Our labs and sample stores now dose, spin, freeze and draw off samples in loose tubes.
We want a 96-well round deep well plate, 2.0 ml, that robots and hand pipettes can handle as one item.

1. Supply: 1,000,000 a year. It is thrown away after use, so it must be cheap.
2. Base to ANSI/SLAS 1 and 3, for our nests: 127.76 x 85.48 mm within 0.25 mm, corners R1.6 to 4.8, flange 2.41 mm high within 0.38 mm and at least 1.27 mm wide.
3. Wells to ANSI/SLAS 4: 8 rows of 12 at 9 mm pitch, A1 centred 14.38 mm from the left edge and 11.24 mm from the back edge.
4. Upper outline 122.5 to 124.5 by 80.5 to 82.3 mm, for standard lids.
5. Each well holds 2.0 ml to the brim, and 1.6 ml frozen under a sealing mat. Mat plugs enter 4 mm and fit round mouths of 8.0 to 8.5 mm.
6. One tip at the well's centre must draw off nearly all the liquid.
7. At most 50 mm high and 110 g empty.
8. Film or foil must seal every well separately under a 300 N platen. Mouths level within 0.3 mm.
9. It survives 4,000 g, full of liquid at 1.2 g/ml. Carriers can take a support mat made to suit the plate, up to 111 x 75 mm and reaching 6 mm above the base.
10. Robots grip the sides or the ends with 25 N on 20 mm square pads.
11. Full plates sealed with 0.1 mm film stack ten high, each within 1.5 mm of the one below along the length and the width, without touching the film below.
12. Storage at -80 °C; autoclaving empty at 121 °C; rinsing with water, 70% ethanol and dilute bleach.
13. Users can see which way round it lies.
14. The maker moulds medical plastics. Its hot nozzles have no shut-off valves, and it has no labour for hand assembly.

The designer's answer:

**What the 9 mm pitch leaves**

The grid, the base and the upper outline are fixed. The real freedom lies between neighbouring wells and in the height.

The mats need mouths of at least 8.0 mm, so at most 1.0 mm remains between two bores. Ninety-six separate tubes would need two walls and a strip of tool steel in that 1.0 mm, which is not practical. Neighbours therefore share a wall. An 8.4 mm mouth leaves 0.6 mm at the top.

A solid block with 96 holes is the other simple layout. It is 4.3 mm thick between diagonal neighbours, which cools slowly and sinks. It also fills 77 spaces of about 10.6 mm² by 35.6 mm, adding some 26 g to a 95 g plate. That breaks the 110 g limit. So the wells become merged tubes with a pocket between every four, open below and closed above by a 1 mm deck.

**Getting 2.0 ml out of a drafted bore**

The bores must release from their pins. At 0.5 degrees a side, an 8.4 mm mouth and 41.6 mm of depth give 2.05 ml. At 1 degree the same depth gives only 1.89 ml, so the draft stays at 0.5 and the pins are polished.

The floor is a hemisphere, lowest at the centre where the tip arrives. A 90-degree cone also drains, but it costs 0.06 ml and drops the well just under 2.0 ml. The floor is 0.7 mm thick and its underside sits 1.6 mm above the base. Height is then 1.6 + 0.7 + 41.6 = 43.9 mm.

A plug 4 mm deep takes 0.22 ml, leaving 1.83 ml. Water grows about 9% on freezing, so 1.6 ml becomes 1.74 ml and still fits.

**A ring for the film**

Film laid on a flat deck would spread the platen's force over about 4,700 mm². The tubes therefore stand 0.3 mm through the deck as merged rings, with about 1,700 mm² of contact. That gives 300 / 1,700 = 0.18 MPa, nearly three times as much, in a closed path round each mouth. The mouths have no chamfer, because the narrowest land is only 0.6 mm.

**Where the spin load goes**

A full plate weighs 95 + 96 x 2.0 x 1.2 = 325 g. At 4,000 g that is 0.325 x 9.81 x 4,000 = 12.8 kN.

The first choice would be to let the flange carry it. The lip's underside is 0.8 mm wide after its inner chamfer and about 420 mm long, so bearing alone is 38 MPa. Polypropylene yields near 30. The load must go into the support mat, through the floors: 133 N each. Liquid presses down inside the dome while the mat presses up outside. The walls that two wells share are worst loaded where the floors begin: the liquid's 1.78 MPa there gives 1.78 x 7.74 / 1.26 = 10.9 MPa of tension.

The mat needs its room. The ribs that run from the outer wells to the skirt reach below the floors, so each foot starts 6.2 mm out from its well's axis. That leaves 111.4 x 75.4 mm between the feet. A round arch of 0.8 mm radius ends each cut-out above the mat.

**Skirt, ribs and grip**

The skirt carries the field down to the flange. Its long sides are 1.0 mm thick and tied to every well of rows A and H, 24 ribs in all. Each end has two ribs, 27 mm apart, so its wall is 1.2 mm. Let a strip 20 mm high merely rest on those ribs, with the 25 N spread over the pad's 20 mm: 25 x (27 / 4 - 20 / 8) = 106 N·mm, or 22 MPa.

For the platen, assume only the long sides bear. That is about 1.2 N/mm, acting 1.9 mm from the middle of the 1.0 mm skirt, or 14 MPa in bending.

The ribs are 1.4 mm thick at the deck. Draft takes 0.72 mm over their height and leaves 0.68 mm at the foot. A 1.0 mm root would leave under 0.3 mm.

**Stacking on the deck, not on the seal**

The rib feet end 1.1 mm above the base. In a stack they land on the deck below, outside its rims and above its ribs. The upper floors then clear the rims by 0.2 mm, or 0.1 mm over film. The lip drops 1.1 mm past the deck's edge, with about 1.1 mm of play a side, and a 0.2 mm chamfer helps it on. At full sideways play a foot still misses the nearest rim, but by less than 0.1 mm. The base's 0.25 mm tolerance can use that up, so the feet must start further out or the lip must fit closer.

**Which way round**

The corners at A1 and H1 are cut with 5 mm legs, 10 mm down. Below that the skirt and flange stay whole for the nest. A label field 0.1 mm deep lies on the opposite margin; in a stack the one rib foot above it bears only on the deck left beside the field.

**Material**

Natural medical polypropylene takes the autoclave, ethanol and dilute bleach. Polystyrene softens near 100 °C. Polycarbonate is a third denser and would bring the plate to about 126 g.

**One shot, one straight pull**

At a million a year, with no assembly labour, the plate is one injection moulding. Thermoforming loses: each 81 mm² cell of sheet would have to stretch over some 1,050 mm² of well.

- The moving half forms the bores, rims and outer skirt. A stripper pushes on the deck.
- The fixed half forms the underside with 77 posts, 35.6 mm tall and only 2.75 mm across at the tip between opposite tubes. Webs along the rows and columns blunt the posts' sharp edges.
- The mould parts at the lip's lower edge, away from the rims.
- Twelve ejector pins also push on top of the flange, where small pads under its step make up for their 0.1 mm deep marks.
- Six nozzles feed pads between the floors of rows B and G. Melt runs from a 1.26 mm shared wall to 0.6 mm, and air leaves at the mouths. The pads sit 1.7 mm above the lowest point of the floors, so a trimmed stub touches nothing flat.

Without shut-off valves each nozzle leaves a sprue to be cut flush by machine. Valve gates would remove that step.

**Bought parts and order of work**

Nothing is bought in and nothing is assembled. The line moulds, strips, cools the plate flat, trims six sprues, leak-tests the wells, then stacks and bags.

**Check against the brief**

1. Supply: to be tested. At 30 s a shot, one mould needs 8,300 of the year's 8,760 hours, so a slower cycle or more than 5% of stoppages means a second mould. Cost: not costed in full; resin, machine time, trimming and leak tests must be priced before release.
2. Base: met by design at 127.76 x 85.48 mm, R2.5 and 2.41 mm high. The flange is 1.7 mm wide over the edge radii, of which 1.1 mm is flat, so its 1.27 mm is met only if the radii count. Radii of 0.2 mm instead of 0.3 would leave 1.3 mm flat and settle it. Moulded tolerance to be tested.
3. Grid: met, 14.38 and 11.24 mm at 9 mm pitch.
4. Upper outline: met, 123.6 x 81.2 mm at the deck and 124.3 x 81.9 mm just above the flange.
5. Volume: met, 2.05 ml open and 1.83 ml under a mat; mouths 8.4 mm.
6. Drawing off: to be tested.
7. Height and mass: met, 43.9 mm and about 95 g.
8. Sealing: stress met at 14 MPa, against a yield near 30; flatness within 0.3 mm and the effect of a hot platen to be tested.
9. Spin: to be tested. On a support mat the shared walls work out at 10.9 MPa. Without one the plate is limited to a short spin of about 100 g, an estimate: 0.325 x 9.81 x 100 = 319 N on the flange, which by the platen's sum is about 15 MPa in the skirt. At 300 g it would be about 44 MPa, beyond yield.
10. Grip: met, 22 MPa at the ends, below the same 30.
11. Stacking: offset met at 1.1 mm from plate to plate, though ten that all slip the same way lean by 10 mm. The 0.1 mm over film is to be tested, since warp could use it up. It is also less than the 0.3 mm by which mouths may differ, so the feet must reach lower. The film must also end at the outer rims, 109 x 73 mm, or the rib feet stand on its edge. This stays open until the buyer confirms the film's size; a larger one needs the feet moved. On a plate closed with a mat, the upper one stands by friction only; we must ask whether the stores stack those.
12. Heat and rinsing: met by the material. Polypropylene is brittle at -80 °C, so drops when frozen are to be tested, as is flatness after the autoclave.
13. Orientation: met by the two cut corners.
14. Maker's limits: met, with no assembly and machine trimming.

design.py (build123d, millimetres) builds the pieces and their assembly, and ends with product, the parts list, where each made piece names the folder of its shop programs. Its other words: order: each copy with the way it comes from, and how far; yearly: how many are made in a year; spec: the ratings, loads, sizes and flows of such a product.

FILE: design.py
"""96 round deep well plate, 2.0 ml: one moulding of clear polypropylene."""

from math import atan, cos, degrees, radians, sin, sqrt, tan

from build123d import *


HEIGHT = 43.9  # over the rims
WALL = 1.0
END_WALL = 1.2  # the skirt's ends have only two ribs each to bear a grip
EDGE_R = 0.3
DRAFT = 0.5
SLOPE = tan(radians(DRAFT))

# Flange: SBS plate, ANSI/SLAS 1 and 3
LENGTH, WIDTH = 127.76, 85.48
FLANGE_H, FLANGE_R = 2.41, 2.5
STEP_WALL = 1.2  # carries the skirt out to the lip
LIP_LEAD = 0.2  # chamfer that guides the lip over the deck of a plate below

# Ejector pads in the flange
SIDE_PADS, END_PADS, PAD_PITCH = 4, 2, 27
PAD_D, PAD_INSET = 1.8, 0.7

# Deck: SBS top, which takes a standard lid
DECK_L, DECK_W, DECK_R = 123.6, 81.2, 1.8
RIM_H = 0.3  # only the rims touch a sealing film
DECK_Z = HEIGHT - RIM_H
CORNER_CUT, CORNER_DEPTH = 5, 10  # keys at A1 and H1
LABEL_L, LABEL_W, LABEL_Y = 25.5, 5, 22
MARK_DEPTH = 0.1  # of the label field and the pads' marks

# Wells 96, ANSI/SLAS 4: centred on the flange, so that A1 lies 14.38 and 11.24 from its edges
COLUMNS, ROWS, PITCH = 12, 8, 9
FIELD_L, FIELD_W = (COLUMNS - 1) * PITCH, (ROWS - 1) * PITCH
MOUTH_D, RIM_D = 8.4, 10
WELL_DEPTH, FLOOR = 41.6, 0.7  # 2.05 ml to the brim, 1.83 ml under a mat's plugs
WEB_W, WEB_Z, WEB_DRAFT = 4.8, 7, 1  # webs blunt the corners of the pockets between the tubes

# Ribs from the outer wells to the skirt
RIB_ROOT = 1.4  # 1 thick on average, so that the draft leaves 0.7 at the foot
END_RIB_PITCH = 3 * PITCH  # rows C and F
FOOT_Z = 1.1  # in a stack the feet stand on the deck below and keep the floors 0.2 over its rims
FOOT_CLEAR, ARCH_R = 6.2, 0.8  # the feet leave the SBS plate's 111 x 75 free up to the webs

# Gate pads on the underside, each between two floors of row B or G
GATES = GridLocations(4 * PITCH, 5 * PITCH, 3, 2).locations
GATE_Z, GATE_PAD_D = 3.3, 2.4

STANDING = (Align.CENTER, Align.CENTER, Align.MIN)

LEAN = atan((WIDTH - DECK_W) / 2 / (DECK_Z - FLANGE_H))
POSE = Location((0, 0, WIDTH / 2 * cos(LEAN) + (FLANGE_H - EDGE_R) * sin(LEAN)), (90 + degrees(LEAN), 0, 0))


def housing(inset, end_inset, step_inset):
    """Flange, skirt and deck as a solid; set in by the walls, it is the room under them."""
    with BuildPart() as body:
        spread = DECK_Z * SLOPE
        with BuildSketch():
            RectangleRounded(DECK_L + 2 * (spread - end_inset), DECK_W + 2 * (spread - inset), DECK_R + spread - inset)
        extrude(amount=DECK_Z - inset, taper=DRAFT)

        # Cut corners, each down to a ledge
        deep, low = CORNER_CUT / sqrt(2) + inset, CORNER_DEPTH + inset
        for side in (1, -1):
            diagonal = Plane((-DECK_L / 2, side * DECK_W / 2, DECK_Z), x_dir=(1, -side, 0), z_dir=(-side, -1, 0))
            with BuildSketch(diagonal):
                Polygon((0, 0), (0, -low), (deep - low * SLOPE, -low), (deep, 0), align=None)
            extrude(amount=CORNER_CUT, both=True, mode=Mode.SUBTRACT)
        fillet(body.faces().sort_by(Axis.Z)[-1].edges(), EDGE_R)

        # Flange
        with BuildSketch():
            RectangleRounded(LENGTH - 2 * inset, WIDTH - 2 * inset, FLANGE_R - inset)
        extrude(amount=FLANGE_H - step_inset, taper=DRAFT)
        step = body.faces().filter_by(Plane.XY).sort_by(Axis.Z)[1]
        fillet(step.edges(), EDGE_R)
    return body.part


def well(top_d, tip_z):
    """A drafted round that ends in a ball: a well's bore, or its tube."""
    ball_r = (top_d / 2 - (HEIGHT - tip_z) * SLOPE) / (1 / cos(radians(DRAFT)) - SLOPE)
    blend = (ball_r * cos(radians(DRAFT)), tip_z + ball_r * (1 - sin(radians(DRAFT))))
    with BuildPart() as body:
        with BuildSketch(Plane.XZ.rotated((0, 0, 45))):
            with BuildLine():
                Polyline((0, tip_z), (0, HEIGHT), (top_d / 2, HEIGHT), blend)
                TangentArc((0, tip_z), blend, tangent=(1, 0))
            make_face()
        revolve(axis=Axis.Z)
    return body.part


def blade(root, foot_z, length, draft):
    """A drafted wall along +x that hangs from the deck."""
    with BuildPart() as body:
        with BuildSketch(Plane.YZ.shift_origin((0, 0, DECK_Z - WALL))):
            Trapezoid(root, DECK_Z - WALL - foot_z, 90 - draft, rotation=180, align=(Align.CENTER, Align.MIN))
        extrude(amount=length)
    return body.part


def rib():
    """A blade that runs outward from a well's axis, its foot set off from the well's floor by a round arch."""
    with BuildPart() as body:
        add(blade(RIB_ROOT, FOOT_Z, (LENGTH - FIELD_L) / 2, DRAFT))
        with BuildSketch(Plane.XZ):
            with BuildLine():
                edge = Line((FOOT_CLEAR, FOOT_Z), (FOOT_CLEAR - (WEB_Z - FOOT_Z) * SLOPE, WEB_Z))
                arch = JernArc(edge @ 1, edge % 1, ARCH_R, 180 - 2 * DRAFT)
                Polyline(arch @ 1, (0, WEB_Z), (0, FOOT_Z), edge @ 0)
            make_face()
        extrude(amount=RIB_ROOT, both=True, mode=Mode.SUBTRACT)
    return body.part


def make_plate():
    room = housing(WALL, END_WALL, STEP_WALL)
    with BuildPart() as shell:
        add(housing(0, 0, 0))
        add(room, mode=Mode.SUBTRACT)
        chamfer(shell.faces().sort_by(Axis.Z)[0].inner_wires()[0].edges(), LIP_LEAD)

    with BuildPart() as plate:
        # Ejector pads, level with the ribs' feet
        with BuildSketch(Plane.XY.offset(FOOT_Z)) as pads:
            with GridLocations(PAD_PITCH, WIDTH - 2 * PAD_INSET, SIDE_PADS, 2):
                Circle(PAD_D / 2)
            with GridLocations(LENGTH - 2 * PAD_INSET, PAD_PITCH, 2, END_PADS):
                Circle(PAD_D / 2)
        extrude(amount=FLANGE_H - FOOT_Z)

        # Ribs on the long sides and at the ends; pads and ribs end at the shell
        with PolarLocations(FIELD_W / 2, 2, start_angle=90), GridLocations(0, PITCH, 1, COLUMNS):
            add(rib())
        with PolarLocations(FIELD_L / 2, 2), GridLocations(0, END_RIB_PITCH, 1, 2):
            add(rib())
        add(room, mode=Mode.INTERSECT)
        add(shell.part)

        # Label field
        with BuildSketch(Plane.XY.offset(DECK_Z)), Locations((DECK_L / 2 - END_WALL - LABEL_W / 2, LABEL_Y)):
            Rectangle(LABEL_W, LABEL_L)
        extrude(amount=-MARK_DEPTH, mode=Mode.SUBTRACT)

        # The pads' round marks on top of the flange
        extrude(Pos(Z=FLANGE_H - MARK_DEPTH - FOOT_Z) * pads.sketch, amount=EDGE_R, mode=Mode.SUBTRACT)

        # Webs along the rows and the columns
        with Locations((-FIELD_L / 2, 0)), GridLocations(0, PITCH, 1, ROWS):
            add(blade(WEB_W, WEB_Z, FIELD_L, WEB_DRAFT))
        with Locations((0, -FIELD_W / 2)), GridLocations(PITCH, 0, COLUMNS, 1):
            add(blade(WEB_W, WEB_Z, FIELD_W, WEB_DRAFT), rotation=(0, 0, 90))

        # Gate pads
        with Locations(GATES), Locations((0, 0, GATE_Z)):
            Cone(GATE_PAD_D / 2, GATE_PAD_D / 2 + (WEB_Z - GATE_Z) * SLOPE, WEB_Z - GATE_Z, align=STANDING)

        # Wells: the tubes stand through the deck as sealing rims
        with GridLocations(PITCH, PITCH, COLUMNS, ROWS):
            add(well(RIM_D, HEIGHT - WELL_DEPTH - FLOOR))
            add(well(MOUTH_D, HEIGHT - WELL_DEPTH), mode=Mode.SUBTRACT)
    return plate.part


def posed(x, y, z):
    """Where a point of the plate lies in the assembly."""
    return list((POSE * Pos(x, y, z)).position)


if __name__ == "__main__":
    assembly = Compound(children=[
        POSE * make_plate(),  # Plate-1
    ])

GRAMS = 95
WEIGHT = round(GRAMS * 0.00981, 2)  # newtons, empty
SIDE = posed(0, DECK_W / 2 + DECK_Z / 2 * SLOPE, DECK_Z / 2)
END = posed(DECK_L / 2 + DECK_Z / 2 * SLOPE, 0, DECK_Z / 2)
RCF, WELL_ML, DENSITY = 4000, 2.0, 1.2  # spun with full wells of a liquid of that many g/ml
SPIN_NEWTONS = round((GRAMS + COLUMNS * ROWS * WELL_ML * DENSITY) * 0.00981 * RCF, -2)
SPIN_BAR = round(DENSITY * 9.81 * RCF * WELL_DEPTH / 1e5)  # on a well's floor
RIM_A1 = posed(-FIELD_L / 2 - MOUTH_D / 2, FIELD_W / 2, HEIGHT)
USUAL = "estimated from the usual values for such ware, not measured"


def act(name, mate, at, by, curve, source=USUAL, role="grip"):
    """One step of routine work: travel in mm against the hand's force in newtons.
    The plate is gripped, or it is held while the hand moves the mate."""
    return {"act": name, "mate": mate, "from": curve[0][0], "to": curve[-1][0], role: "Plate-1", "at": at,
            "by": by, "curve": curve, "source": source}


product = {
    "name": "96 round deep well plate, 2.0 ml",
    "yearly": 1000000,
    "pieces": {"Plate": {"folder": "plate", "material": "PP medical", "finish": "clear"}},
    "order": [{"put": ["Plate-1"]}],
    "spec": {
        "size": [LENGTH, WIDTH, HEIGHT],  # on its flange
        "grams": GRAMS,
        "mates": [["Plate-1", "SBS plate"], ["Plate-1", "SBS top"], ["Plate-1", "wells 96"]],
        "wetted": ["Plate-1"],
        "meets": ["water", "ethanol", "bleach", "autoclave"],
        "range_c": [-80, 121],
        "well_ml": {"nominal": WELL_ML, "working": 1.8},  # working: under a sealing mat, or frozen under film
        "rcf": RCF,
        # It is spun on the carrier's mat, which lies in the free room inside the skirt, cups the floors and holds
        # the flange off the carrier; the flange alone bears only a short spin-down
        "spun_on": {"mate": "centrifuge support mat", "size": [111, 75], "bears": "the 96 floors", "newtons": SPIN_NEWTONS},
        # A gripper on a long side and on an end; a sealer's platen, which bears on all 96 rims with the plate
        # on its flange and is given here at their middle; the liquid's pressure on the floors in a spin
        "loads": [
            {"on": "Plate-1", "newtons": 25, "way": [0, 0, -1], "at": SIDE},
            {"on": "Plate-1", "newtons": 25, "way": [-1, 0, 0], "at": END},
            {"on": "Plate-1", "newtons": 300, "way": [0, cos(LEAN), sin(LEAN)], "at": posed(0, 0, HEIGHT)},
            {"in": "Plate-1", "bar": SPIN_BAR},
        ],
        # In routine work it stands on its flange; nest, tip, lid, mats and film are other makers' ware
        "acts": [
            act("lift", "bench", END, ["weight"], [[0, 0], [1, WEIGHT], [50, WEIGHT]], "worked"),
            act("plate grip", "plate gripper", SIDE, ["gripper pads on the ribbed skirt"], [[0, 0], [0.3, 15]]),
            act("plate in nest", "SBS nest", END, ["the nest's corner spring on the flange"],
                [[0, 0], [1.5, 4], [2.5, 2], [3.9, 2], [4, 10]]),
            act("tip into well", "tip 1000", RIM_A1, ["the well's floor"],
                [[0, 0], [WELL_DEPTH - 0.2, 0], [WELL_DEPTH, 2]], role="hold"),
            act("plate lid", "SBS lid", RIM_A1, ["the lid's weight"], [[0, 0.2], [6.5, 0.2]], role="hold"),
            act("mat press", "sealing mat", RIM_A1, ["silicone plugs squeezed in the bores"],
                [[0, 0], [1, 25], [3.8, 30], [4, 45]], role="hold"),
            act("mat peel", "sealing mat", RIM_A1, ["silicone plugs squeezed in the bores", "suction"],
                [[0, 0], [1, 15], [3, 8], [4, 0]], role="hold"),
            act("film rub", "sealing film", RIM_A1, ["adhesive"], [[0, 0], [2, 15], [DECK_L, 15]], role="hold"),
            act("set down to spin", "centrifuge support mat", END, ["weight"], [[0, -WEIGHT], [4.9, -WEIGHT], [5, 0]], "worked"),
            act("seal peel", "sealing film", RIM_A1, ["adhesive"],
                [[0, 0], [5, 15], [15, 10], [DECK_L - 5, 10], [DECK_L, 0]], role="hold"),
            act("stack", "SBS plate", END, ["weight"], [[0, -WEIGHT], [9.9, -WEIGHT], [10, 0]], "worked"),
        ],
    },
}
